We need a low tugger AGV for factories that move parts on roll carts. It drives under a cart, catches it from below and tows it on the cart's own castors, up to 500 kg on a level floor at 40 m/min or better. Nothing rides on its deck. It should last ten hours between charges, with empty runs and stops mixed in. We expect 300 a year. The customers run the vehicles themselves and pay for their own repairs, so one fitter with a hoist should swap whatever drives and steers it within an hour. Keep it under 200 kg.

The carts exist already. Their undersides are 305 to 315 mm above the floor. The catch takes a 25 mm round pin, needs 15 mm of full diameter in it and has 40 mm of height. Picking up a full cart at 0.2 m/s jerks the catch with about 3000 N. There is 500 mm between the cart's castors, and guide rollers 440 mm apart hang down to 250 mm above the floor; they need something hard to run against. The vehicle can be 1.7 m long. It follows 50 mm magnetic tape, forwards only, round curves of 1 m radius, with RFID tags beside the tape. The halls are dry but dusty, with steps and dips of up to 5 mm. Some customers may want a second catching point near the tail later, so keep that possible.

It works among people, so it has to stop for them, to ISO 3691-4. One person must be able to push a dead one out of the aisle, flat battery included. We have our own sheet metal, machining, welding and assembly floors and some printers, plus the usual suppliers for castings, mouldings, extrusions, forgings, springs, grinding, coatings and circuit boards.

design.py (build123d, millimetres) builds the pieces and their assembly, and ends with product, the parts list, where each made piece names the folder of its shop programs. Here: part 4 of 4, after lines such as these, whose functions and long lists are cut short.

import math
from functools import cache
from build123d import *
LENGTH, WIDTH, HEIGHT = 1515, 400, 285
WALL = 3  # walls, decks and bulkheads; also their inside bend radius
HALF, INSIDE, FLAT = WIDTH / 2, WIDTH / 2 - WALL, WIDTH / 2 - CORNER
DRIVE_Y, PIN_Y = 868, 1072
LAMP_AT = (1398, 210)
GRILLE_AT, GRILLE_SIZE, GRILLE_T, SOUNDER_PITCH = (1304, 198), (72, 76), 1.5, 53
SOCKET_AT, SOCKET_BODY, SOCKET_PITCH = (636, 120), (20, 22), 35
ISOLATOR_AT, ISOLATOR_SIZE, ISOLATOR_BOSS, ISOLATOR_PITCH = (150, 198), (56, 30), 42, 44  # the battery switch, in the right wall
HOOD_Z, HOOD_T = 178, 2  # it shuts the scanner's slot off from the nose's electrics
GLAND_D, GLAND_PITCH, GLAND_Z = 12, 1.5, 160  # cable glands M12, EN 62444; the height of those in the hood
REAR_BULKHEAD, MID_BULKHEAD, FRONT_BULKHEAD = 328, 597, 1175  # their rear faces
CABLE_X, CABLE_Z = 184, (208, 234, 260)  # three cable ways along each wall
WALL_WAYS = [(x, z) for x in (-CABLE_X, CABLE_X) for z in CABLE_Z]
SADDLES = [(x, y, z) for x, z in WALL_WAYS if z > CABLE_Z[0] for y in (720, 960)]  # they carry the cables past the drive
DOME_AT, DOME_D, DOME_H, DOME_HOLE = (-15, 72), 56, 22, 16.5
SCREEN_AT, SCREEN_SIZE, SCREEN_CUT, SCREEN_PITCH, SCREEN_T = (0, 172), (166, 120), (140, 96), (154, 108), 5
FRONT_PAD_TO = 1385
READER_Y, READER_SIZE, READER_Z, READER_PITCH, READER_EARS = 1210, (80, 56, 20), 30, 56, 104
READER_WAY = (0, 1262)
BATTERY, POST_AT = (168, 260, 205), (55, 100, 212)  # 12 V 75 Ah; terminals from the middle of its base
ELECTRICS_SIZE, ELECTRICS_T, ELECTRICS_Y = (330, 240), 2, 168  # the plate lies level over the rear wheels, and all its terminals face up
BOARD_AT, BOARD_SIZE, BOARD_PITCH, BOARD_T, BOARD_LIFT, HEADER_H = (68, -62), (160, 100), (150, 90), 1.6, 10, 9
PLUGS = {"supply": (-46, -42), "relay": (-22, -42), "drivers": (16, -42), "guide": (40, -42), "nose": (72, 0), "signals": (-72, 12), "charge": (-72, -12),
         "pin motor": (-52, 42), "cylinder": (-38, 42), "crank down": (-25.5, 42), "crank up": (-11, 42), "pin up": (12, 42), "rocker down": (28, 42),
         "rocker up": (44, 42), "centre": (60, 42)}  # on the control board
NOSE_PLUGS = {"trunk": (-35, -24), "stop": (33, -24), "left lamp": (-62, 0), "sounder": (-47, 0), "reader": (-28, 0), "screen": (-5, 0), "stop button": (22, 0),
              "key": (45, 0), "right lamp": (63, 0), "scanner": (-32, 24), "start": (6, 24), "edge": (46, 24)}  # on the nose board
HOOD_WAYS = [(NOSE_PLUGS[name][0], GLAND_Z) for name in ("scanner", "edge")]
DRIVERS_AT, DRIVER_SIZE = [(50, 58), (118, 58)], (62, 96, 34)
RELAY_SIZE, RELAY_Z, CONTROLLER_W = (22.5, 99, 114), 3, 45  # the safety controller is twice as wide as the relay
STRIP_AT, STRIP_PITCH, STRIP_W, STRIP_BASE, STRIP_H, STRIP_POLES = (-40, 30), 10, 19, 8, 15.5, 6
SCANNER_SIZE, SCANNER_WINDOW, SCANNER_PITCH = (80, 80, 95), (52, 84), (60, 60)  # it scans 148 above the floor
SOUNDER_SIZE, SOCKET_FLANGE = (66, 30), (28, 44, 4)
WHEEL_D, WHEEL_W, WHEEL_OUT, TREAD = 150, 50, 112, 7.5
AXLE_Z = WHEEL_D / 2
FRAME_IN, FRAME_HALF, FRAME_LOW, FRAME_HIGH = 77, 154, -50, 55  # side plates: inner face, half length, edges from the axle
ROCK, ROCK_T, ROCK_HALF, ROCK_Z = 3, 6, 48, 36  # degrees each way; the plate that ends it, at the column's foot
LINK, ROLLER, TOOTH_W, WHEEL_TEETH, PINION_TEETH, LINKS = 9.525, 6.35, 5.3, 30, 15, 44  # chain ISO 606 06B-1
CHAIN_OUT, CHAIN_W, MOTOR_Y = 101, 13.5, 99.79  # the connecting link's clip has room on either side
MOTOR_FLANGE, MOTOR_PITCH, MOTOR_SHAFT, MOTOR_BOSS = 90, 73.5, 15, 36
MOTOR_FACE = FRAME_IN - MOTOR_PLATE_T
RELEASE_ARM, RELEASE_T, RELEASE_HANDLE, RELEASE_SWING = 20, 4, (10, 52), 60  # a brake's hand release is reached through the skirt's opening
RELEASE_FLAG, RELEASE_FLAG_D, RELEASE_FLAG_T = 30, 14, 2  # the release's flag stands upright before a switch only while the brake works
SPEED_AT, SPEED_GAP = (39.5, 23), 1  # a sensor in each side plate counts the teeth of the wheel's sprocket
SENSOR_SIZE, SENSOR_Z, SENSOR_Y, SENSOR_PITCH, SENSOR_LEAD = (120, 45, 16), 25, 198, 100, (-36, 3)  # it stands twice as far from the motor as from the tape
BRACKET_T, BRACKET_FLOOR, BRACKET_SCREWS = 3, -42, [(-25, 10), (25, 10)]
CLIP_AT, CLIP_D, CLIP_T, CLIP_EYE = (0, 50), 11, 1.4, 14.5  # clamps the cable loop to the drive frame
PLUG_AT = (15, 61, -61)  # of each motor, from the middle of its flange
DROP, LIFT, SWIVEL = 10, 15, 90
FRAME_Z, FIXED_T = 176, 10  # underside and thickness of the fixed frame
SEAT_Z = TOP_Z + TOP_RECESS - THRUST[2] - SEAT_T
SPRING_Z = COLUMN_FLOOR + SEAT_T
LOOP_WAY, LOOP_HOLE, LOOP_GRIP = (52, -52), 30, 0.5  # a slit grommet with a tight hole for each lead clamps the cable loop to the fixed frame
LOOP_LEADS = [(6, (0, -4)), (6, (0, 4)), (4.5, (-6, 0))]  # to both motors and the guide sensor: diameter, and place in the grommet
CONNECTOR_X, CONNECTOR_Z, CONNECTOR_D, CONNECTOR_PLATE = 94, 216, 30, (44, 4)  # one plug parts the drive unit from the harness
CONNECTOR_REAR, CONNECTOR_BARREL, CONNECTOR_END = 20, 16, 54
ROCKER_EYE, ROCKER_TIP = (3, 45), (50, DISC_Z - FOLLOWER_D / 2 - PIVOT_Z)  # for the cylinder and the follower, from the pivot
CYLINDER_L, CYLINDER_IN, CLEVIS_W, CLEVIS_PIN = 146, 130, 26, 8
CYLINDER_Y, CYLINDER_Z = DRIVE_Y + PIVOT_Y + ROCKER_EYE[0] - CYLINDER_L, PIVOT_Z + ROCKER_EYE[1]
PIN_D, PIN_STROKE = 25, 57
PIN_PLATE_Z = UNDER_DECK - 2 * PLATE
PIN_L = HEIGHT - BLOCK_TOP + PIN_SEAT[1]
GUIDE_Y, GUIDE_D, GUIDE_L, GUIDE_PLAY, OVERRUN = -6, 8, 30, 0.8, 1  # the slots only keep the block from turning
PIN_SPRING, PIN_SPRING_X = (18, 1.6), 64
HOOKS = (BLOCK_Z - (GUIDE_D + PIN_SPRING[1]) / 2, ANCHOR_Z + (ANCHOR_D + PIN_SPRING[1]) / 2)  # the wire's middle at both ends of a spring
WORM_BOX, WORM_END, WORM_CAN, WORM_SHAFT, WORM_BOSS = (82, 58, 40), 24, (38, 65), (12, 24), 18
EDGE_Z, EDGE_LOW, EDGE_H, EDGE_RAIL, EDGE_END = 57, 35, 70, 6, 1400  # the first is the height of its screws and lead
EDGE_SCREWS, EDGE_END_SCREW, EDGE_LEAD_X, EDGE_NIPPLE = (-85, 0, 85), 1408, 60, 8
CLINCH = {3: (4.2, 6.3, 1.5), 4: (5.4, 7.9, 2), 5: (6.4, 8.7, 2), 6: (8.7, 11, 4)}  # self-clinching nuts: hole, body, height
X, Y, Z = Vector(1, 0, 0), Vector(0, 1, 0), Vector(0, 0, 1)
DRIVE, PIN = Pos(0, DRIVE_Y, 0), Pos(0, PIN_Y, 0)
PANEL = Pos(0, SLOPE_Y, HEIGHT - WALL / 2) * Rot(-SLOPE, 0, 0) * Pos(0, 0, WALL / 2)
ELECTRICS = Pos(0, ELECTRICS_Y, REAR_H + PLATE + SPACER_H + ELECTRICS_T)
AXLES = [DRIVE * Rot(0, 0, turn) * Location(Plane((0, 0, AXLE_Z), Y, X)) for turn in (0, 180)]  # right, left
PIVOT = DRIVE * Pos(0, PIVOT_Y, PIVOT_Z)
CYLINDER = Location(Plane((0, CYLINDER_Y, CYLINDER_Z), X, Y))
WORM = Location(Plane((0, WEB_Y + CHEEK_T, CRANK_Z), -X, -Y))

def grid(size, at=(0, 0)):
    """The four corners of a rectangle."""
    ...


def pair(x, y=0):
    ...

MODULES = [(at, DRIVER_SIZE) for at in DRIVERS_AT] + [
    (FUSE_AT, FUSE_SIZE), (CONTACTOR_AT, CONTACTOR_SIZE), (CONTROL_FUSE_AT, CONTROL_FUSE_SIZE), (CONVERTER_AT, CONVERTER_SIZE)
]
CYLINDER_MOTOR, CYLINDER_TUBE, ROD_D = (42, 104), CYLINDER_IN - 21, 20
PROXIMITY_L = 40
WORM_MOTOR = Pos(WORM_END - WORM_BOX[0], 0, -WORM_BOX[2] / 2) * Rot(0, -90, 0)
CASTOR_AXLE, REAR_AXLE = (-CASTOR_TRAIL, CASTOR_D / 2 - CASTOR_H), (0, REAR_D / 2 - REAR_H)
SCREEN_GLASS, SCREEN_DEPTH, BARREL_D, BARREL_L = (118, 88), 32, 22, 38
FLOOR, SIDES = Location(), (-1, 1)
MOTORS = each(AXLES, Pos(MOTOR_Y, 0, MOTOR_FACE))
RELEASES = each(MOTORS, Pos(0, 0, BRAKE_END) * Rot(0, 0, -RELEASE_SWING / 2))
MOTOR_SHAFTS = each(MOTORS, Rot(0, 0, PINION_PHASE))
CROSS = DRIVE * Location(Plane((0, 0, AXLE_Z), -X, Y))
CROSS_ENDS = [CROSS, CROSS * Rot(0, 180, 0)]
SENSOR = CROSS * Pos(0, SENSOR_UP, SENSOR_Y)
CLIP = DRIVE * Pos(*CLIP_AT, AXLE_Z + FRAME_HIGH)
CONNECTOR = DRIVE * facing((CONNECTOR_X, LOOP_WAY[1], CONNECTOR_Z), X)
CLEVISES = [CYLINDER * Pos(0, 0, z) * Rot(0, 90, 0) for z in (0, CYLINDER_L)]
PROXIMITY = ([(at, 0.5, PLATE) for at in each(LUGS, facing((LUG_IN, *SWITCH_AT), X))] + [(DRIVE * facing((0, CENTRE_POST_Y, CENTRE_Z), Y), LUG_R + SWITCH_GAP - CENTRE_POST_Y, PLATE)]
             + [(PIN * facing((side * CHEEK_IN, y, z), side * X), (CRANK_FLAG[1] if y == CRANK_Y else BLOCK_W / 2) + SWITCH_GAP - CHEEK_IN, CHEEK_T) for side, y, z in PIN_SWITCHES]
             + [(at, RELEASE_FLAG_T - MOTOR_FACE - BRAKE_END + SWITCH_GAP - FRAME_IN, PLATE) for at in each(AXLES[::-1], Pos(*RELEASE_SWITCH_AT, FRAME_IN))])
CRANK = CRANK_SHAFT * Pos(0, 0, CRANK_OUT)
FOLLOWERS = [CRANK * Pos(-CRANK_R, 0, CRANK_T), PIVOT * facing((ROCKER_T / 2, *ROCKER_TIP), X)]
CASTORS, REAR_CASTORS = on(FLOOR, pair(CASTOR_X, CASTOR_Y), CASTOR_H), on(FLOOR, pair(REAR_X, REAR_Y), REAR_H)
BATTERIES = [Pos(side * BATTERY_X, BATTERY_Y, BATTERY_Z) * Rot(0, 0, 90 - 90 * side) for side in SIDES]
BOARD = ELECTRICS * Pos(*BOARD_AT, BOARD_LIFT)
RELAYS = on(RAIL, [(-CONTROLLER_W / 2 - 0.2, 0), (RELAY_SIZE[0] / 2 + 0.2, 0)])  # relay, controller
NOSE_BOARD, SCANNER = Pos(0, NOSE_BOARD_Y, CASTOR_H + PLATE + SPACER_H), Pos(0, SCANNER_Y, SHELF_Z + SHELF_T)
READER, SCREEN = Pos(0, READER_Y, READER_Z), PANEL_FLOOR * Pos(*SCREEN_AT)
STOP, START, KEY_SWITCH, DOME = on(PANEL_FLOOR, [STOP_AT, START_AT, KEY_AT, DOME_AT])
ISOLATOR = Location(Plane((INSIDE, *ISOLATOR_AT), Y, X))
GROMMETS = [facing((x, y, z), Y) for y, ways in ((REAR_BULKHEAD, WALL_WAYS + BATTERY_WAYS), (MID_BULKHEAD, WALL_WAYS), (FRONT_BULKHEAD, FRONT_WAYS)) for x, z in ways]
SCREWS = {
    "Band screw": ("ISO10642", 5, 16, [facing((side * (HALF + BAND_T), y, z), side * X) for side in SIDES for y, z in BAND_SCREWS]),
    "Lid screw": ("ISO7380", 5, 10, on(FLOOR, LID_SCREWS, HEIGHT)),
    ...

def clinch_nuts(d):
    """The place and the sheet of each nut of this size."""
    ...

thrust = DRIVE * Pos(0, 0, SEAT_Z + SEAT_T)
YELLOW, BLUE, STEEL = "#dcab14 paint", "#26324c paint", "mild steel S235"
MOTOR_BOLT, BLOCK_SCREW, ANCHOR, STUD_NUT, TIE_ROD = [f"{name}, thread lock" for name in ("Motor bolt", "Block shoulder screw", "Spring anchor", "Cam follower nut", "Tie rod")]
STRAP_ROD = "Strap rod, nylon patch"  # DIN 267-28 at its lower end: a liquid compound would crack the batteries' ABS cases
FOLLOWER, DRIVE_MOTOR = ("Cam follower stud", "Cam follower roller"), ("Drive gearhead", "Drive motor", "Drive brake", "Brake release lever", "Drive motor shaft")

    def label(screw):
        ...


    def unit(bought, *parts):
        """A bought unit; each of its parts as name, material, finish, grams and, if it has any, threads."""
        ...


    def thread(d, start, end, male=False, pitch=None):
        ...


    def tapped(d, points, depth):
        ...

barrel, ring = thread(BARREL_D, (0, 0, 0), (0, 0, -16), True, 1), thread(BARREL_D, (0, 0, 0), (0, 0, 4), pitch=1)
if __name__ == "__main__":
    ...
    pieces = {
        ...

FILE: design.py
        **unit("screw terminal strip, 6 poles of 32 A, with two bridges of three poles", ("Power terminal strip", "PA6", "white plastic", 23)),
        **unit("circular connector M30, keyed, 31 poles, six of them 24 V 15 A",
               ("Drive socket", "zinc alloy", "nickel", 60, thread(CONNECTOR_D, (0, 0, 0), (0, 0, CONNECTOR_BARREL), True, 1.5)),
               ("Drive socket nut", "brass", "nickel", 17, thread(CONNECTOR_D, (0, 0, 0), (0, 0, 5), pitch=1.5)),
               ("Drive plug", "zinc alloy", "nickel", 90, thread(CONNECTOR_D, (0, 0, CONNECTOR_BARREL - 6), (0, 0, CONNECTOR_BARREL), pitch=1.5))),
        **unit("safety laser scanner 24 V 6 W, IEC 61496 type 3, 3 m, two safety outputs, four field inputs",
               ("Laser scanner", "aluminium", "yellow paint", 600, *[thread(5, (x, y, 0), (x, y, 8)) for x, y in grid(SCANNER_PITCH)]), ("Laser scanner window", "PC", "#1c1420 plastic", 200)),
        **unit("magnetic tape guide sensor 24 V 1.5 W, RS-485", ("Guide sensor", "aluminium", "#2050a0 paint", 160)),
        **unit("RFID tag reader 24 V 2 W, RS-485", ("Tag reader", "ABS", "black plastic", 120)),
        **unit("touch screen 5.7 inch 24 V 6 W, RS-485, Wi-Fi", ("Touch screen", "ABS", "#9aa0a8 plastic", 450), ("Touch screen glass", "glass", "#c4c9ce plastic", 40)),
        **unit("emergency stop 22 mm, low mushroom 40, two break contacts 24 V 3 A",
               ("Emergency stop switch", "PA6", "black plastic", 30, barrel), ("Emergency stop button", "PA6", "#8c1616 plastic", 15)),
        **unit("lit push button 22 mm, two make contacts 24 V 3 A", ("Start switch", "brass", "chrome", 35, barrel), ("Start button", "PC", "black plastic", 4)),
        **unit("key switch 22 mm, 24 V 5 A", ("Key switch", "brass", "chrome", 40, barrel), ("Key barrel", "zinc alloy", "black plastic", 15)),
        **unit("LED signal lamp 22 mm, 24 V 0.5 W", ("Signal lamp", "brass", "chrome", 25, barrel), ("Lamp lens", "PC", "clear", 3), ("Lamp nut", "brass", "nickel", 8, ring)),
        **unit("panel nut M22 x 1", ("Panel nut", "brass", "nickel", 8, ring)),
        **unit("low dome antenna 2.4 GHz, 56 x 22, stud M16 x 1.5", ("Antenna", "ABS", "white plastic", 60, thread(16, (0, 0, 0), (0, 0, -14), True, 1.5))),
        **unit("panel nut M16 x 1.5", ("Antenna nut", "brass", "nickel", 9, thread(16, (0, 0, 0), (0, 0, 5), pitch=1.5))),
        **unit("melody sounder 24 V 3 W", ("Sounder", "ABS", "black plastic", 110, *tapped(4, grid((SOUNDER_PITCH, SOUNDER_PITCH)), 8))),
        **unit("charging socket, keyed, touch-proof: two recessed female poles 24 V 40 A, two pilot contacts", ("Charging socket", "PA6", "black plastic", 30)),
        **unit("hole plug 22 mm, flat head 26.5, panel 0.8 to 3.2", ("Hole plug", "PA6", "black plastic", 1.55)),
        **unit("flush pull 92 x 54", ("Flush pull", "aluminium", "#b9bcc0 paint", 45)),
    }
    for name in ("Cross shaft circlip", "Disc circlip", "Hub circlip", "Bulkhead grommet", "Frame grommet", "Cable clip", "Hole plug"):
        pieces[name]["flexible"] = True
    for name in ("Lid screw", "Deck screw", "Joint screw", "Cover screw", "Pull screw", "Panel screw", "Screen screw"):
        pieces[label(name)]["finish"] = "zinc steel"
    pieces[label("Band screw")]["finish"] = BLUE

    def named(*names, n=1):
        """Copy n of each piece; n may be several numbers."""
        return [f"{name}-{k}" for name in names for k in ([n] if isinstance(n, int) else n)]

    def every(*names):
        return [f"{label(name)}-{k + 1}" for name in names for k in range(len(SCREWS[name][3]))]

    def share(name, n):
        """The screws of one side: n is 1 for the first half, 2 for the second."""
        half = len(SCREWS[name][3]) // 2
        return every(name)[(n - 1) * half:n * half]

    def point(place):
        return list(place.position)

    def axis(place):
        return list(Plane(place).z_dir)

    # ------------------------------------------------------------ bodies and joints
    BOTH, FOUR, SIX, DRIVE_SIDES, IDLE_SIDES = (1, 2), range(1, 5), range(1, 7), ((1, "right"), (2, "left")), ((1, "left"), (2, "right"))
    bodies = {
        "body": named("Left side"),
        "column": named("Column", "Lift disc", "Disc circlip", "Centre flag", "Spring foot", TIE_ROD, "Jam nut", "Tie nut") + named("Rocking bush", n=BOTH) + every("Flag screw"),
        "drive frame": named("Rock plate", "Clip plate", "Cross shaft", "Sensor bracket", "Guide sensor", "Cable clip") + named("Wheel bearing inner ring", MOTOR_BOLT, n=FOUR)
        + named("Drive side plate", "Cross plate", "End plate", "Motor plate", "Cross shaft circlip", "Drive gearhead", "Drive motor", "Drive brake", n=BOTH)
        + named("Chain", "Axle", "Bearing spacer", "End washer", "Chain guard", "Wheel speed sensor", "Speed sensor nut", n=BOTH) + named("Proximity switch", "Proximity switch nut", n=(7, 8))
        + every("Gearhead screw", "End plate screw", "Jack screw", "Axle screw", "Wheel screw", "Guard screw", "Sensor bracket screw", "Sensor screw", "Clip screw"),
        **{f"{side} brake release": named("Brake release lever", n=n) for n, side in DRIVE_SIDES},
        **{f"{side} wheel": named("Wheel hub", "Tyre", "Wheel sprocket", "Hub circlip", n=n) + named("Wheel bearing outer ring", n=(2 * n - 1, 2 * n)) + share("Sprocket screw", n) for n, side in DRIVE_SIDES},
        **{f"{side} motor": named("Drive motor shaft", "Key", "Motor sprocket", n=n) + share("Sprocket set screw", n) for n, side in DRIVE_SIDES},
        "spring seat": named("Spring seat", "Thrust bearing shaft washer"),
        "rocker": named("Rocker", "Rocker bush") + named("Cam follower stud", STUD_NUT, n=2),
        "lift roller": named("Cam follower roller", n=2),
        "cylinder": named("Lift cylinder"),
        "rod": named("Lift cylinder rod") + named("Clevis pin", "Clevis clip", n=2),
        "crank": named("Pin motor shaft", "Crank", "Cam follower stud", STUD_NUT) + every("Crank set screw"),
        "crank roller": named("Cam follower roller"),
        "pin": named("Tow pin", "Pin block", "Pin buffer") + every("Pin screw") + named(BLOCK_SCREW, n=BOTH),
        **{f"{side} {body}": named(name, n=n) for n, side in IDLE_SIDES for body, name in (("castor", "Castor fork"), ("castor wheel", "Castor wheel"), ("rear wheel", "Rear wheel"))},
    }

    def joint(name, kind, base, place, way, moves=None, **more):
        return {"name": name, "type": kind, "on": base, "moves": moves or name, "at": point(place), "axis": list(way), **more}

    def rocker_angle(rise):
        """Of the rocker, when its roller stands so much higher."""
        reach, height = ROCKER_TIP
        return math.degrees(math.asin((height + rise) / math.hypot(reach, height)) - math.atan2(height, reach))

    def rod_travel(rise):
        eye = Vector(ROCKER_EYE)
        return round((eye.rotate(Axis.Z, rocker_angle(rise)) - eye + CYLINDER_L * X).length - CYLINDER_L, 2)

    joints = [
        joint("column", "turn-slide", "body", DRIVE * Pos(0, 0, FRAME_Z), Z, range={"slide": [-DROP, LIFT], "turn": [-SWIVEL, SWIVEL]}),
        # It rocks whenever the floor is uneven; on a level floor only the lifted drive can
        joint("rocking", "hinge", "column", CROSS, Y, "drive frame", range=[-ROCK, ROCK], after={"lift": rod_travel(LIFT)}),
        *[joint(f"{side} wheel", "hinge", "drive frame", AXLES[n - 1] * Pos(0, 0, WHEEL_OUT + WHEEL_W / 2), -X) for n, side in DRIVE_SIDES],
        *[joint(f"{side} motor", "hinge", "drive frame", MOTORS[n - 1], -X) for n, side in DRIVE_SIDES],
        *[joint(f"{side} brake release", "hinge", "drive frame", RELEASES[n - 1], axis(RELEASES[n - 1]), range=[0, RELEASE_SWING], holds_by=named("Brake release lever", "Drive brake", n=n))
          for n, side in DRIVE_SIDES],
        joint("spring seat", "hinge", "body", thrust, Z),
        joint("rocker", "hinge", "body", PIVOT, X, range=[math.floor(rocker_angle(-DROP)), math.ceil(rocker_angle(LIFT))]),
        joint("lift roller", "hinge", "rocker", FOLLOWERS[1], X),
        joint("cylinder", "hinge", "body", CYLINDER, X, range=[-2, 2]),
        joint("lift", "slide", "cylinder", CYLINDER * Pos(0, 0, CYLINDER_TUBE), Y, "rod", range=[rod_travel(LIFT), rod_travel(-DROP)]),
        joint("crank", "hinge", "body", CRANK, Y),
        joint("crank roller", "hinge", "crank", FOLLOWERS[0], Y),
        joint("pin", "slide", "body", PIN * Pos(0, 0, PIN_PLATE_Z), Z, range=[-OVERRUN, PIN_STROKE]),
        *[joint(f"{side} castor", "hinge", "body", CASTORS[n - 1], Z) for n, side in IDLE_SIDES],
        *[joint(f"{side} castor wheel", "hinge", f"{side} castor", CASTORS[n - 1] * Pos(0, *CASTOR_AXLE), -X) for n, side in IDLE_SIDES],
        *[joint(f"{side} rear wheel", "hinge", "body", REAR_CASTORS[n - 1] * Pos(0, *REAR_AXLE), -X) for n, side in IDLE_SIDES],
    ]

    def join(how, first, *others):
        return [[first, other, how] for other in others]

    CROSS_MEMBERS = named("Nose", "Rear wall", "Front deck", "Rear bulkhead", "Mid bulkhead", "Front bulkhead", "Rear pad", "Front pad", "Bridge", "Pin beam")
    NUTS = [(f"Clinch nut M{d}-{k + 1}", at, sheet) for d in CLINCH for k, (at, sheet) in enumerate(clinch_nuts(d))]
    joins = [
        *join("weld", "Left side-1", *CROSS_MEMBERS, "Ledge-1"),
        *join("weld", "Right side-1", *CROSS_MEMBERS, "Ledge-2"),
        *join("weld", "Nose-1", *named("Front deck", "Front pad", "Scanner hood")),
        *join("weld", "Front deck-1", *named("Pin beam", "Front bulkhead")),
        *join("weld", "Rear bulkhead-1", *named("Battery tray", "Rear pad")),
        *join("weld", "Mid bulkhead-1", *named("Battery tray", "Cylinder lug")),
        *join("weld", "Front pad-1", *named("Front bulkhead", "Scanner hood")),
        *join("weld", "Rear wall-1", *named("Rear ledge", "Rear pad")),
        *[pair_ for n in BOTH for pair_ in join("weld", f"Lifting lug-{n}", *named("Rear pad", "Rear bulkhead"))],
        *join("weld", "Bridge-1", *named("Switch post", "Cylinder lug")),
        *join("weld", "Panel bezel-1", "Panel tray-1"),
        *[pair_ for n in BOTH for pair_ in join("weld", f"Drive side plate-{n}", *named("Cross plate", n=BOTH), *named("Rock plate", "Clip plate"))],
        *join("weld", "Fixed frame-1", *named("Rocker lug", n=BOTH), "Connector plate-1"),
        *join("weld", "Pin plate-1", "Pin frame-1"),
        *join("glue", "Battery strap-1", *named("Strap pad", n=BOTH)),
        *[[battery, "Battery tray-1", "rests"] for battery in named("Battery", n=BOTH)],  # walled in on all sides, and pressed down by the strap
        *join("snap", "Relay rail-1", *named("Safety relay", "Safety controller")),
        *join("glue", "Left side-1", *named("Wire saddle", n=FOUR)),
        *join("glue", "Right side-1", *named("Wire saddle", n=range(5, 9))),
        *join("snap", "Lid-1", "Hole plug-1"),
        *join("snap", "Fixed frame-1", "Frame grommet-1"),
        *join("snap", "Cross shaft-1", *named("Cross shaft circlip", n=BOTH)),
        *join("rests", "Spring foot-1", "Column-1"),  # on the floor of the bore, under the spring's load
        *join("press", "Column-1", *named("Rocking bush", n=BOTH)),
        *join("press", "Sleeve-1", *named("Column bush", n=BOTH)),
        *join("press", "Pin guide-1", *named("Pin bush", n=BOTH)),
        *join("press", "Tow pin-1", "Pin buffer-1"),
        *join("press", "Rocker-1", "Rocker bush-1"),
        *join("press", "Fixed frame-1", *named("Dowel", n=BOTH)),
        *join("press", "Electrical plate-1", *named("Board standoff", n=SIX)),
        *[[f"{sheet}-1", nut, "press"] for nut, _, sheet in NUTS],
        *[pair_ for n in BOTH for pair_ in join("press", f"Wheel hub-{n}", *named("Wheel bearing outer ring", n=(2 * n - 1, 2 * n)))],
        *[[f"Tyre-{n}", f"Wheel hub-{n}", "overmould"] for n in BOTH],
    ]

    # ------------------------------------------------------------ order of assembly
    def put(copies, way, travel):
        return {"put": named(copies) if isinstance(copies, str) else copies, "from": list(way), "travel": travel}

    def lead_in(copies, *moves):
        return {"put": copies, "path": [list(move) for move in moves]}

    def group(name, *steps):
        return {"group": name, "steps": list(steps)}

    def along_axes(placed, travel):
        """One step for each way in which these copies point."""
        ways = {}
        for copy, at in placed:
            ways.setdefault(tuple(round(c, 4) for c in axis(at)), []).append(copy)
        return [put(together, way, travel) for way, together in ways.items()]

    def drive_in(name, copies=None):
        _, _, length, places = SCREWS[name]
        return along_axes([(copy, at) for copy, at in zip(every(name), places) if copies is None or copy in copies], length + 5)

    def clinch(name):
        """The sheet, and the nuts that are pressed into it."""
        return [{"put": named(name)}, *along_axes([(nut, at) for nut, at, sheet in NUTS if sheet == name], 8)]

    def with_nuts(name, way, travel):
        return [group(name.lower(), *clinch(name)), put([f"@{name.lower()}"], way, travel)]

    def screw_in_switch(n, travel):
        way = axis(PROXIMITY[n - 1][0])
        return [put([f"Proximity switch-{n}"], way, travel), put([f"Proximity switch nut-{n}"], way, PROXIMITY_L)]

    def slide_in_motor(n):
        out = Vector(axis(AXLES[n - 1]))
        return [
            group(f"motor {n}", {"put": named(*DRIVE_MOTOR, n=n)}, put([f"Motor plate-{n}"], out, 45), *drive_in("Gearhead screw", share("Gearhead screw", n)),
                  put([f"Key-{n}"], Plane(MOTOR_SHAFTS[n - 1]).x_dir, 10), put([f"Motor sprocket-{n}"], out, 40), *drive_in("Sprocket set screw", share("Sprocket set screw", n))),
            put([f"@motor {n}"], Plane(AXLES[n - 1]).x_dir, 110),
            put([f"End plate-{n}"], axis(CROSS_ENDS[n - 1]), 10),
            *drive_in("End plate screw", share("End plate screw", n)),
        ]

    def drive_side(n):
        out = Vector(axis(AXLES[n - 1]))
        inner, outer = [named("Wheel bearing inner ring", "Wheel bearing outer ring", n=k) for k in (2 * n - 1, 2 * n)]
        return [
            put([f"Axle-{n}"], out, 20),
            *drive_in("Axle screw", share("Axle screw", n)),
            put([f"Wheel speed sensor-{n}"], out, PROXIMITY_L + 5), put([f"Speed sensor nut-{n}"], out, 15), *screw_in_switch(6 + n, 15),
            group(f"wheel {n}", {"put": [f"Wheel hub-{n}"]}, {"put": [f"Tyre-{n}"], "in_place": "poured"},  # injected round the hub
                  put(inner, out, 50), put([f"Bearing spacer-{n}"], out, 40), put(outer, out, 30), put([f"Hub circlip-{n}"], out, 15),
                  put([f"Wheel sprocket-{n}"], -out, 10), *drive_in("Sprocket screw", share("Sprocket screw", n))),
            put([f"@wheel {n}"], out, 60),
            put([f"End washer-{n}"], out, 15),
            *drive_in("Wheel screw", share("Wheel screw", n)),
            {"put": [f"Chain-{n}"], "in_place": "opened"},
            *drive_in("Jack screw", share("Jack screw", n)),  # it tensions the chain; then the motor is clamped
            put(named(MOTOR_BOLT, n=(2 * n - 1, 2 * n)), out, 40),
            put([f"Chain guard-{n}"], Z, 100),
        ]

    UP = axis(PANEL)
    order = [
        # the body is welded on its left side
        *clinch("Left side"), *[put(name, X, WIDTH) for name in ("Rear bulkhead", "Rear pad")], put("Rear wall", -Y, 30), put(named("Lifting lug", n=BOTH), -Y, 40),
        *with_nuts("Battery tray", X, WIDTH),
        *[put(name, X, WIDTH) for name in ("Mid bulkhead", "Bridge", "Pin beam", "Front bulkhead", "Front pad")],
        *with_nuts("Right side", X, 120), put(named("Ledge", n=BOTH) + named("Rear ledge"), Z, 20), put("Nose", Y, 170), put("Scanner hood", Z, 180),
        put(named("Cylinder lug"), Y, 50), put("Switch post", Z, 40), *with_nuts("Front deck", Z, 30),
        # it is powder coated before anything else goes in
        put(named("Bulkhead grommet", n=range(1, len(GROMMETS) + 1)), Y, 12), put(named("Cable gland", n=BOTH), Y, 15), put(named("Gland nut", n=BOTH), -Y, 10), put(["Cable gland-3"], Z, 15),
        *[lead_in(named("Wire saddle", n=n + 1), (-x / 4, 0, 0), (0, DRIVE_Y - y, 0), 70 * Z) for n, (x, y, _) in enumerate(SADDLES)], put(named("Lifting eye", n=BOTH), Z, 20),
        # bumper, idle wheels and tag reader
        put(named("Safety edge rail", "Safety edge"), Y, 120), *drive_in("Edge screw"),
        *[put(named("Castor plate", "Castor fork", "Castor wheel", n=n), -Z, 90) for n in BOTH],
        *[put(named("Rear wheel bracket", "Rear wheel", n=n), -Z, 100) for n in BOTH], *drive_in("Castor screw"),
        put("Reader bracket", -Z, 90), *drive_in("Reader bracket screw"), put("Tag reader", -Z, 30), *drive_in("Reader screw"),
        # tow pin unit
        group("pin unit", {"put": named("Pin plate")}, put("Pin frame", -Z, 10), put(named("Pin gearbox", "Pin motor", "Pin motor shaft"), Y, 25), *drive_in("Gearbox screw"),
              group("pin guide", {"put": named("Pin guide")}, put(["Pin bush-1"], -Z, 30), put(["Pin bush-2"], Z, 40), put("Wiper ring", Z, 15)),
              put(["@pin guide"], -Z, 200), *drive_in("Guide screw"),
              group("crank", {"put": named("Crank")}, put(named(*FOLLOWER), -Y, 20), put(named(STUD_NUT), Y, 10)),
              lead_in(["@crank"], -11 * Y, -90 * Z), *drive_in("Crank set screw"),
              group("pin", {"put": named("Pin block")}, put("Tow pin", Z, 30), *drive_in("Pin screw"), put("Pin buffer", Z, PIN_L)), put(["@pin"], -Z, 200),
              put(named(BLOCK_SCREW, ANCHOR), -X, 20), put(named(BLOCK_SCREW, ANCHOR, n=2), X, 20),
              put(named("Pin spring", n=BOTH), -Y, 30), *[step for n in (4, 5, 6) for step in screw_in_switch(n, 15)]),
        put(["@pin unit"], -Z, 260), put("Pin collar", Z, 10), *drive_in("Collar screw"),
        # lift cylinder and drive unit
        lead_in(["Proximity switch-3"], -60 * Y, 60 * Z), lead_in(["Proximity switch nut-3"], 22 * Y, 40 * X, -60 * Y, 60 * Z),
        lead_in(named("Lift cylinder", "Lift cylinder rod"), 25 * Y, 60 * Z), put("Clevis pin", -X, 35), put("Clevis clip", -Z, 15),
        group("drive unit", {"put": named("Drive side plate")}, put(named("Cross plate", n=BOTH), -X, 10), put(named("Rock plate", "Clip plate"), -X, 10), put(["Drive side plate-2"], -X, 10),
              group("column", {"put": named("Column")}, put(["Rocking bush-1"], Y, 20), put(["Rocking bush-2"], -Y, 20)),
              put(["@column"], Z, 110), put("Cross shaft", Y, 190), put(["Cross shaft circlip-1"], Y, 130), put(["Cross shaft circlip-2"], -Y, 130),
              *slide_in_motor(1), *slide_in_motor(2), *drive_side(1), *drive_side(2), *drive_in("Guard screw"),
              put("Sensor bracket", Y, 10), *drive_in("Sensor bracket screw"), put("Guide sensor", Y, 10), *drive_in("Sensor screw"), put("Cable clip", Z, 20), *drive_in("Clip screw"),
              group("fixed frame", {"put": named("Fixed frame")}, put(named("Rocker lug", n=BOTH) + named("Connector plate"), Z, 10), put(named("Dowel", n=BOTH), Z, 15),
                    group("sleeve", {"put": named("Sleeve")}, put(["Column bush-1"], -Z, 25), put(["Column bush-2"], Z, 25)), put(["@sleeve"], -Z, 50), *drive_in("Sleeve screw"),
                    put(named("Post", n=FOUR), Z, 10), *drive_in("Post screw", share("Post screw", 1)), put(named("Swivel buffer", n=BOTH), Z, 85), put("Frame grommet", Z, 15),
                    group("rocker", {"put": named("Rocker")}, put("Rocker bush", X, 20), put(named(*FOLLOWER, n=2), X, 20), put(named(STUD_NUT, n=2), -X, 10)),
                    put(["@rocker"], Z, 60), put("Pivot pin", -X, 45), put("Pivot clip", -Y, 20),
                    *screw_in_switch(1, 15), *screw_in_switch(2, 15), put("Drive socket", -X, 20), put("Drive socket nut", X, 15)),
              put(["@fixed frame"], Z, 135), group("lift disc", {"put": named("Lift disc")}, put("Centre flag", -Z, 10), *drive_in("Flag screw")),
              put(["@lift disc"], Z, 60), put("Disc circlip", Z, 25),
              group("spring", {"put": named("Spring foot")}, put(named(TIE_ROD), Z, 20), put("Jam nut", Z, 145), put("Suspension spring", Z, 160), put("Spring seat", Z, 65), put("Tie nut", Z, 50)),
              put(["@spring"], Z, 145),
              put(named("Thrust bearing shaft washer", "Thrust bearing housing washer"), Z, 15), put("Top plate", Z, 10), *drive_in("Post screw", share("Post screw", 2))),
        # the body hangs on its lifting eyes and lugs, and is lowered over the drive unit
        put(["@drive unit"], -Z, 280), put(named("Drive washer", n=FOUR), Z, 10), *drive_in("Drive bolt"), put(["Clevis pin-2"], -X, 35), put(["Clevis clip-2"], -Z, 12),
        lead_in(["Drive plug-1"], 15 * X, 90 * Z),
        # electrics
        lead_in(named("Battery isolator", "Battery isolator knob"), -50 * X, 130 * Z), *drive_in("Isolator screw"),
        group("electrics", *clinch("Electrical plate"), put(named("Board standoff", n=SIX), -Z, 15), put("Control board", Z, 10), *drive_in("Board screw", share("Board screw", 1)),
              put(named("Motor driver", n=BOTH) + named("Main fuse", "Contactor", "Control fuse", "Converter", "Relay rail", "Power terminal strip"), Z, 10),
              *drive_in("Module screw"), *drive_in("Strip screw"), *drive_in("Rail screw"), put(named("Safety relay", "Safety controller"), Z, 15)),
        put(named("Plate standoff", n=FOUR), Z, 15), put(["@electrics"], Z, 150), *drive_in("Plate screw"),
        put("Charging socket", -X, 35), *drive_in("Socket screw"),
        group("scanner", {"put": named("Scanner shelf")}, put(named("Laser scanner", "Laser scanner window"), Z, 20), *drive_in("Scanner screw")),
        lead_in(["@scanner"], -8 * Y, -150 * Z), *drive_in("Shelf screw"),
        put(named("Nose board standoff", n=SIX), Z, 10), put("Nose board", Z, 170), *drive_in("Board screw", share("Board screw", 2)),
        lead_in(named("Sounder"), 120 * X, 130 * Z), put("Grille", -X, 10), *drive_in("Grille screw"),
        *[step for n, side in zip(BOTH, SIDES) for step in (put(named("Signal lamp", "Lamp lens", n=n), side * X, 45), lead_in(named("Lamp nut", n=n), -130 * side * X, 90 * Z))],
        group("panel", {"put": named("Panel bezel")}, *with_nuts("Panel tray", -Z, 10), put(named("Touch screen", "Touch screen glass"), UP, 55), *drive_in("Screen screw"),
              *[put(named(*parts), UP, 60) for parts in (("Emergency stop switch", "Emergency stop button"), ("Start switch", "Start button"), ("Key switch", "Key barrel"), ("Antenna",))],
              put(named("Panel nut", n=(1, 2, 3)) + named("Antenna nut"), -Vector(UP), 45)),
        put(["@panel"], UP, 60), *drive_in("Panel screw"),
        # batteries and covers
        put(named(STRAP_ROD, n=BOTH), Z, 15), *[put(named("Battery", n=n), Z, 260) for n in BOTH],
        group("strap", {"put": named("Battery strap")}, put(named("Strap pad", n=BOTH), -Z, 20)), put(["@strap"], Z, 50), put(named("Strap nut", n=BOTH), Z, 30),
        group("rear deck", *clinch("Rear deck"), put("Joint strip", -Z, 10), *drive_in("Joint screw")), put(["@rear deck"], Z, 15),
        *drive_in("Deck screw"), put("Blanking cover", Z, 10), *drive_in("Cover screw"),
        *with_nuts("Lid", Z, 10), *drive_in("Lid screw"), put(named("Flush pull", n=BOTH), Z, 20), *drive_in("Pull screw"), put("Hole plug", Z, 12),
        put("Left band", -X, 10), put("Right band", X, 10), *drive_in("Band screw"),
    ]

    # ------------------------------------------------------------ cables
    def through(d, corners, body="body"):
        """Straight runs between these corners, joined by bends of 3.4 diameters."""
        corners = [Vector(corner) for corner in corners]
        ways = [(b - a).normalized() for a, b in zip(corners, corners[1:])]
        points = [(corners[0], ways[0])]
        for corner, before, after in zip(corners[1:], ways, ways[1:]):
            run = 3.4 * d * math.tan(math.radians(before.get_angle(after)) / 2)
            points += [(corner - before * run, before), (corner + after * run, after)]
        return [[body, list(at), list(way)] for at, way in points + [(corners[-1], ways[-1])]]

    def cable(d, *corners, colour="black", body="body", rest=()):
        return {"d": d, "finish": f"{colour} rubber", "through": through(d, corners, body) + list(rest)}

    def terminal(at, size, x=0):
        return (ELECTRICS * Pos(at[0] + x, at[1] - size[1] / 2 + 6, size[2] - 6)).position

    def pole(k, row):
        return (ELECTRICS * Pos(*STRIP_AT) * Pos((k - (STRIP_POLES - 1) / 2) * STRIP_PITCH, row * STRIP_W / 4, STRIP_H)).position

    def relay_terminal(n, x, z):
        return (RELAYS[n - 1] * Pos(x, RELAY_SIZE[1] / 2, z)).position

    def plug(name):
        return (BOARD * Pos(*PLUGS[name], BOARD_T + HEADER_H)).position

    def nose_plug(name):
        return (NOSE_BOARD * Pos(*NOSE_PLUGS[name], BOARD_T + HEADER_H)).position

    def up_to(start, z):
        """From a terminal up to the level at which its cable crosses."""
        return [start, (start.X, start.Y, z)]

    def jumper(d, start, end, z, colour="black"):
        return cable(d, *up_to(start, z), *up_to(end, z)[::-1], colour=colour)

    def relay_lead(d, start, y, end):
        """Forward out of a relay, across at this y, and down to a terminal."""
        y = end.Y if y is None else y
        return cable(d, start, (start.X, y, start.Z), *([] if y == end.Y else [(end.X, y, start.Z)]), *up_to(end, start.Z)[::-1])

    def battery_post(n, end, way):
        return (BATTERIES[n] * Pos(POST_AT[0], end * POST_AT[1], POST_AT[2])).position + way * 9

    def nose_lead(d, name, z, *corners):
        return cable(d, *up_to(nose_plug(name), z), *corners)

    def from_below(place, depth):
        return [(place * Pos(0, 0, -z)).position for z in (depth + 22, depth)]

    def forward_to(start, z):
        """From a terminal of the safety controller, at the level of its cable way."""
        return [(start.X, start.Y + y, z) for y in (0, 30)]

    def wall_lead(d, start, way, shift, y, *corners, leave=up_to, rest=()):
        """From the electrical plate along one of the cable ways as far as y; shift is its place in the bundle."""
        x, z = [a + b for a, b in zip(WALL_WAYS[way], shift)]
        return cable(d, *leave(start, z), (x, WAYS_FROM, z), (x, y, z), *[[old if new is None else new for new, old in zip(corner, (x, y, z))] for corner in corners], rest=rest)

    def to_drive(d, start, shift, leave=up_to):
        end = (CONNECTOR * Pos(0, 0, CONNECTOR_END)).position + (0, *shift)
        return wall_lead(d, start, 3, shift, MID_BULKHEAD + 40, (None, MID_BULKHEAD + 100, end.Z), (None, end.Y, end.Z), end, leave=leave)

    def watch_leads(axle):
        """From a drive's release switch and speed sensor into its motor's socket; the motor's cable carries them on."""
        (x, y, out), (speed_x, speed_y) = Vector(PLUG_AT) + (MOTOR_Y - 5, 0, MOTOR_FACE), SPEED_AT
        switch, sensor, low = -FRAME_IN - PROXIMITY[-1][1] - PROXIMITY_L, CHAIN_OUT - TOOTH_W / 2 - SPEED_GAP - PROXIMITY_L, MOTOR_FLANGE / 2 + 3
        runs = ([(MOTOR_Y, RELEASE_FLAG, switch), (MOTOR_Y, RELEASE_FLAG, switch - 14), (MOTOR_Y, y, switch - 14), (x, y, out - 36), (x, y, out - 9)],
                [(speed_x, speed_y, sensor), (speed_x, speed_y, sensor - 15), (speed_x, low, sensor - 15), (x, low, sensor - 15), (x, low, out + 9)])
        return [cable(3, *[(axle * Pos(*corner)).position for corner in run], body="drive frame") for run in runs]

    def loop_cable(lead, shift, in_clip, turn_x, *corners):
        """From the socket down through the fixed frame's grommet, a slack half turn round the column, and through the clip."""
        d, in_grommet = lead
        _, clip_y, clip_z = CLIP.position + (0, -in_clip[0], CLIP_T + CLIP_D / 2 + in_clip[1])
        start = (CONNECTOR * Pos(0, 0, -CONNECTOR_REAR)).position + (0, in_grommet[1], in_clip[1])
        x, y, low = LOOP_WAY[0] + in_grommet[0], start.Y, FRAME_Z - 23 + in_clip[1]
        slack = [["drive frame", [shift - 80, DRIVE_Y, FRAME_Z - 30], list(Y)]]
        return cable(d, start, (x, y, start.Z), (x, y, low), (x - 22, y, low), rest=slack + through(d, [(-8, clip_y, clip_z), (turn_x, clip_y, clip_z), *corners], "drive frame"))

    WAYS_FROM, THREE, FOUR_LEADS = REAR_BULKHEAD - 45, [(-3.05, -1.6), (3.05, -1.6), (0, 2.8)], [(0, -3), (-3.5, 1), (3.5, 1), (0, 3.5)]
    IN_CLIP = [(-3, -0.5), (3, -0.5), (0, 3.8)]
    fuse, contactor, control_fuse, converter = MODULES[2:]

    isolator_in, isolator_out = [(ISOLATOR * Pos(x, ISOLATOR_SIZE[0] / 2, -ISOLATOR_SIZE[1] / 2)).position for x in (12, -12)]
    drivers = [(at, DRIVER_SIZE) for at in DRIVERS_AT]
    plus, minus = battery_post(0, 1, -Y), battery_post(1, -1, -Y)
    right_plug, left_plug = [(motor * Pos(*PLUG_AT) * face).position for motor, face in zip(MOTORS, (Pos(0, 0, 9), Pos(-10, 0, 0)))]
    sensor_lead = (SENSOR * Pos(*SENSOR_LEAD, -2 * BRACKET_T)).position
    rocker_down, rocker_up, centre, crank_down, crank_up, pin_up = [(at * Pos(0, 0, face + PROXIMITY_L)).position for at, face, _ in PROXIMITY[:6]]
    pin_motor = (PIN * WORM * WORM_MOTOR * Pos(0, 0, WORM_CAN[1] + 2.4)).position
    socket_y, socket_top = SOCKET_AT[0], SOCKET_AT[1] + SOCKET_BODY[1] / 2
    stop, edge_lead = relay_terminal(1, -4, 78), (EDGE_LEAD_X, LENGTH - 3 * WALL, EDGE_Z)
    scanner_lead = (SCANNER * Pos(HOOD_WAYS[0][0], 8 - SCANNER_SIZE[1] / 2, SCANNER_WINDOW[0])).position
    cables = [
        # battery and drive rails
        cable(6, plus, *up_to(terminal(*fuse, -8), plus.Z)[::-1], colour="red"),
        cable(6, battery_post(0, -1, X), battery_post(1, 1, -X)),
        cable(6, minus, (minus.X, WAYS_FROM, minus.Z), (isolator_in.X, isolator_in.Y + 50, minus.Z), *up_to(isolator_in, minus.Z)[::-1]),
        jumper(6, isolator_out, pole(5, 1), minus.Z),
        jumper(5, terminal(*fuse, 1), terminal(*contactor, -2), 214, "red"),
        jumper(5, terminal(*contactor, 16), pole(0, 1), 222, "red"),
        *[jumper(4, pole(k, -1), terminal(*driver, -26), z, "red") for k, driver, z in zip((1, 2), drivers, (188, 198))],
        *[jumper(4, pole(k, -1), terminal(*driver, -18), z) for k, driver, z in zip((3, 4), drivers, (193, 203))],
        *[wall_lead(d, start, 0, shift, socket_y + dy, (None, None, socket_top)) | {"finish": f"{colour} rubber"}
          for d, start, shift, dy, colour in zip((5, 5, 3), (terminal(*fuse, 8), pole(4, 1), plug("charge")), THREE, (0, 0, 6), ("red", "black", "black"))],
        # control rail and stop circuit
        jumper(3, terminal(*contactor, 6), terminal(*control_fuse, -3), 228, "red"),
        jumper(3, terminal(*control_fuse, 4), terminal(*converter, 12), 210, "red"),
        jumper(3, pole(3, 1), terminal(*converter, 4), 186),
        jumper(4, terminal(*converter, 20), plug("supply"), 187),
        relay_lead(3, relay_terminal(1, -6, 42), ELECTRICS_Y + 16, terminal(*converter, -18)),
        cable(4, *[relay_terminal(n, 0, 30) + y * Y for n, y in ((1, 0), (1, 14), (2, 14), (2, 0))]),
        relay_lead(4, relay_terminal(1, 6, 68), ELECTRICS_Y + 30, terminal(*contactor, -16)),
        relay_lead(4, relay_terminal(1, 0, 50), ELECTRICS_Y + 10, plug("relay")),
        relay_lead(3, relay_terminal(2, 6, 36), ELECTRICS_Y + 2, plug("signals")),
        *[relay_lead(4, relay_terminal(2, x, z), None, terminal(*driver, 12)) for x, z, driver in zip((-6, 2), (72, 80), drivers)],
        jumper(4, plug("drivers"), terminal(*drivers[0], -4), 192),
        jumper(4, terminal(*drivers[0], 4), terminal(*drivers[1], -4), 188),
        # to the drive unit's plug; the leads of release switches and speed sensors; and from the socket to both motors and the guide sensor
        *[to_drive(d, start, shift) for d, start, shift in zip((6, 6, 4.5), (terminal(*drivers[0], 22), terminal(*drivers[1], 22), plug("guide")), THREE)],
        to_drive(3, relay_terminal(2, 16, 0), (0, -5.6), forward_to),
        *[lead for axle in AXLES for lead in watch_leads(axle)],
        loop_cable(LOOP_LEADS[0], -6.5, IN_CLIP[0], 48, (48, right_plug.Y, right_plug.Z), right_plug),
        loop_cable(LOOP_LEADS[1], 6.5, IN_CLIP[1], 55, left_plug + (69, 24, 0), left_plug + 24 * Y, left_plug),
        loop_cable(LOOP_LEADS[2], 0, IN_CLIP[2], sensor_lead.X, (sensor_lead.X, sensor_lead.Y - 22, AXLE_Z + FRAME_HIGH + 10), sensor_lead - 22 * Y, sensor_lead),
        # to the lift and the pin unit
        wall_lead(5, plug("cylinder"), 4, FOUR_LEADS[0], CYLINDER_Y + 30, (110, None, CYLINDER_Z), rest=[["cylinder", [CYLINDER_MOTOR[0] + 20, CYLINDER_Y + 30, CYLINDER_Z], list(-X)]]),
        wall_lead(3, plug("rocker up"), 4, FOUR_LEADS[1], rocker_up.Y - 26, (120, None, 222), (-75, None, 222), rocker_up - 28 * X, rocker_up),
        wall_lead(3, plug("rocker down"), 4, FOUR_LEADS[3], rocker_down.Y, rocker_down + 40 * X, rocker_down),
        wall_lead(3, plug("centre"), 4, FOUR_LEADS[2], centre.Y + 16, centre + 16 * Y, centre),
        wall_lead(3, plug("crank up"), 5, FOUR_LEADS[1], PIN_Y - 50, (crank_up.X - 14, None, 245), crank_up - 14 * X, crank_up),
        *[wall_lead(d, plug(name), 5, FOUR_LEADS[k], end.Y, (None, None, end.Z), end)
          for d, name, k, end in ((5, "pin motor", 0, pin_motor), (3, "crank down", 2, crank_down), (3, "pin up", 3, pin_up))],
        # trunk and stop cable along the left wall
        wall_lead(10, plug("nose"), 1, (0, 0), FRONT_BULKHEAD + 40, *up_to(nose_plug("trunk"), 175)[::-1]),
        cable(8, stop, stop + 30 * Y, (-CABLE_X, WAYS_FROM - 30, CABLE_Z[2]), (-CABLE_X, FRONT_BULKHEAD + 30, CABLE_Z[2]), *up_to(nose_plug("stop"), 180)[::-1]),
        # in the nose
        *[nose_lead(d, name, HOOD_Z + 20, *from_below(at, BARREL_L)) for d, name, at in ((5, "stop button", STOP), (5, "start", START), (4, "key", KEY_SWITCH))],
        nose_lead(5, "screen", 180, *from_below(SCREEN * Pos(45, -30), SCREEN_DEPTH)),
        *[nose_lead(3, name, 155, (side * 130, *LAMP_AT), (side * (HALF - BARREL_L), *LAMP_AT)) for name, side in zip(("left lamp", "right lamp"), SIDES)],
        nose_lead(3, "sounder", 165, (-140, *GRILLE_AT), (SOUNDER_SIZE[1] - INSIDE, *GRILLE_AT)),
        nose_lead(6, "scanner", GLAND_Z, *up_to(scanner_lead, GLAND_Z)[::-1]),
        nose_lead(4, "reader", 155, (*READER_WAY, 155), (*READER_WAY, READER_Z + 10), (0, READER_Y + READER_SIZE[1] / 2, READER_Z + 10)),
        nose_lead(4, "edge", GLAND_Z, (HOOD_WAYS[1][0], FRONT_PAD_TO + 39, GLAND_Z), (EDGE_LEAD_X, FRONT_PAD_TO + 39, EDGE_Z), edge_lead),
        cable(3, *from_below(DOME, 14)[::-1], (DOME * Pos(0, 28, -26)).position, (SCREEN * Pos(DOME_AT[0], -SCREEN_CUT[1] / 2, -26)).position),
    ]

    product = {
        "name": "Low-profile tunnel tugger AGV",
        "yearly": 300,
        "pieces": pieces,
        "bodies": bodies,
        "joins": joins,
        "joints": joints,
        "stops": [
            {"joint": "column.slide", "at": -DROP, "between": named("Lift disc", "Sleeve")},
            {"joint": "column.slide", "at": LIFT, "between": named("Column", "Top plate")},
            *[{"joint": "column.turn", "at": -side * SWIVEL, "between": ["Lift disc-1", f"Swivel buffer-{n}"]} for n, side in zip(BOTH, SIDES)],
            *[{"joint": "rocking", "at": side * ROCK, "between": named("Rock plate", "Column")} for side in SIDES],
            {"joint": "pin", "at": -OVERRUN, "between": named(BLOCK_SCREW, "Pin frame")},
            {"joint": "pin", "at": PIN_STROKE, "between": named("Pin buffer", "Pin guide")},
            *[{"joint": f"{side} brake release", "at": end, "between": named("Brake release lever", "Drive brake", n=n)} for n, side in DRIVE_SIDES for end in (0, RELEASE_SWING)],
        ],
        "loops": [{"between": ["rocker", "rod"], "at": point(CLEVISES[1]), "axis": list(X)}],
        "couples": [{"follows": f"{side} motor", "drive": f"{side} wheel", "between": named("Motor sprocket", "Wheel sprocket", n=n), "belt": f"Chain-{n}"} for n, side in DRIVE_SIDES],
        "followers": [
            {"joint": "column.slide", "between": ["Lift disc-1", "Cam follower roller-2"], "toward": -1},
            {"joint": "pin", "between": named("Pin block", "Cam follower roller"), "toward": 1},
        ],
        "springs": [
            {"copy": "Suspension spring-1", "from": ["column", [0, DRIVE_Y, SPRING_Z]], "to": ["spring seat", [0, DRIVE_Y, SEAT_Z]]},
            *[{"copy": f"Pin spring-{n}", "from": ["pin", [x, y, HOOKS[0]]], "to": ["body", [x, y, HOOKS[1]]]}
              for n, (x, y) in zip(BOTH, pair(PIN_SPRING_X, PIN_Y + GUIDE_Y))],
        ],
        "rolls": {"along": list(Y), "driven_by": "right wheel",
                  "wheels": [[f"{side} wheel", f"Tyre-{n}"] for n, side in DRIVE_SIDES]
                  + [[f"{side} {name.lower()}", f"{name}-{n}"] for name in ("Castor wheel", "Rear wheel") for n, side in IDLE_SIDES]},
        "drives": [
            *[{"joint": f"{side} wheel", "by": named("Drive gearhead", "Drive motor shaft", n=n), "rated": 8.6, "peak": 17, "speed": 600, "brake": True} for n, side in DRIVE_SIDES],
            # Cylinder and worm have no brake: they hold by self-locking
            {"joint": "lift", "by": named("Lift cylinder", "Lift cylinder rod"), "rated": 1500, "peak": 1500, "speed": 6, "brake": True},
            {"joint": "crank", "by": named("Pin gearbox", "Pin motor shaft"), "rated": 8, "peak": 10, "speed": 120, "brake": True},
        ],
        # The 500 kg cart stands on its own castors: the pin bears no weight, only the pull of both motors at their peak.
        "tools": [{"on": "Tow pin-1", "at": [0, PIN_Y, HEIGHT], "payload_kg": 0, "tows_kg": 500}],
        "carries": [{"on": named("Tow pin"), "newtons": 460, "way": list(-Y)}],
        # Rails. Battery, 24 V: two 12 V 75 Ah in series, 30 A main fuse in the plus lead, isolator in the minus lead. The charging socket joins behind both;
        # its pilot contacts go to plug "charge", and the AGV stays put while they are bridged.
        # Drive, 24 V 25 A: main fuse, contactor, power strip (three poles plus, three minus), both motor drivers (12 A each at peak).
        # Control, 24 V 6 A: main fuse, 10 A control fuse, converter (enabled by the key switch), control board, safety relay, safety controller and brakes. Logic, 5 V 1 A: on the board.
        # Drive motors with Hall encoders and brakes: each on its motor driver, one 6 mm cable through the drive plug and the loop round the column.
        # Guide sensor: RS-485, plug "guide", third cable of the loop. Motor drivers: RS-485, plug "drivers".
        # Pin motor (2.4 A) and lift cylinder (1.9 A), one at a time: one bridge each on the board, 5 mm leads along the right wall.
        # Two crank switches, pin switch, two rocker switches and centre switch: 24 V inputs of the board, 3 mm leads along the right wall.
        # Trunk, 14 cores, plug "nose" to the nose board: 24 V, RS-485 for screen and tag reader, three lamps, sounder, start, warning field, four field selects.
        # Stop cable, 14 cores, safety relay to the nose board: two stop channels out and back, reset, key switch (on to the converter),
        # two scanner outputs and the four field selects as they stand at the scanner's plug (both on to the safety controller).
        # The safety relay latches. Each channel runs through one contact of the emergency stop and one loop of the safety edge.
        # The start button's second contact resets it, through the contactor's mirror contact. Its three contacts feed the contactor, both bridges (plug "relay") and the controller's outputs.
        # The safety controller feeds both safe-torque-off inputs of the drivers and the supply of the brakes, which so close at once at every stop. It does so only while
        # the scanner's two outputs are on, both release switches see their levers home, and both wheel speed sensors (15.7 mm a pulse) read no more than the chosen field allows:
        # 0.15 m/s for the narrow one, 0.4 m/s for a side one, 0.85 m/s for the long one. The four sensors' signals ride in the motor cables, and leave the drive plug in a 3 mm lead.
        # After the scanner it resets by itself, so the AGV waits for a passer-by and goes on; after too high a speed only with the start button. Pin and lift keep their supply.
        # The signal outputs of relay and controller go to plug "signals". Tags choose the field: 1 m long from the safety edge at full speed, narrow and at 0.1 m/s under a cart, a side one in bends.
        "cables": cables,
        "order": order,
        "show": [
            {"move": {"right wheel": 270}, "seconds": 1},  # under the cart
            {"move": {"crank": 180}, "seconds": 1.5},  # pin up
            {"move": {"right wheel": 540, "column.turn": 20}, "seconds": 1},
            {"move": {"right wheel": 810, "column.turn": 0}, "seconds": 1},
            {"move": {"crank": 360}, "seconds": 1.5},  # pin down
            {"move": {"lift": rod_travel(LIFT)}, "seconds": 1},  # wheels off the floor, to be pushed by hand
        ],
        "spec": {
            "size": [436, 1661, 292],
            "grams": 150000,
            "loads": [{"on": "Tow pin-1", "newtons": 3000, "way": list(-Y)}],  # the jerk of picking up the cart at 0.2 m/s
            "volts": 24, "watts": 170, "run_hours": 10,  # the watts while towing; the hours with empty runs and stops between
        },
    }
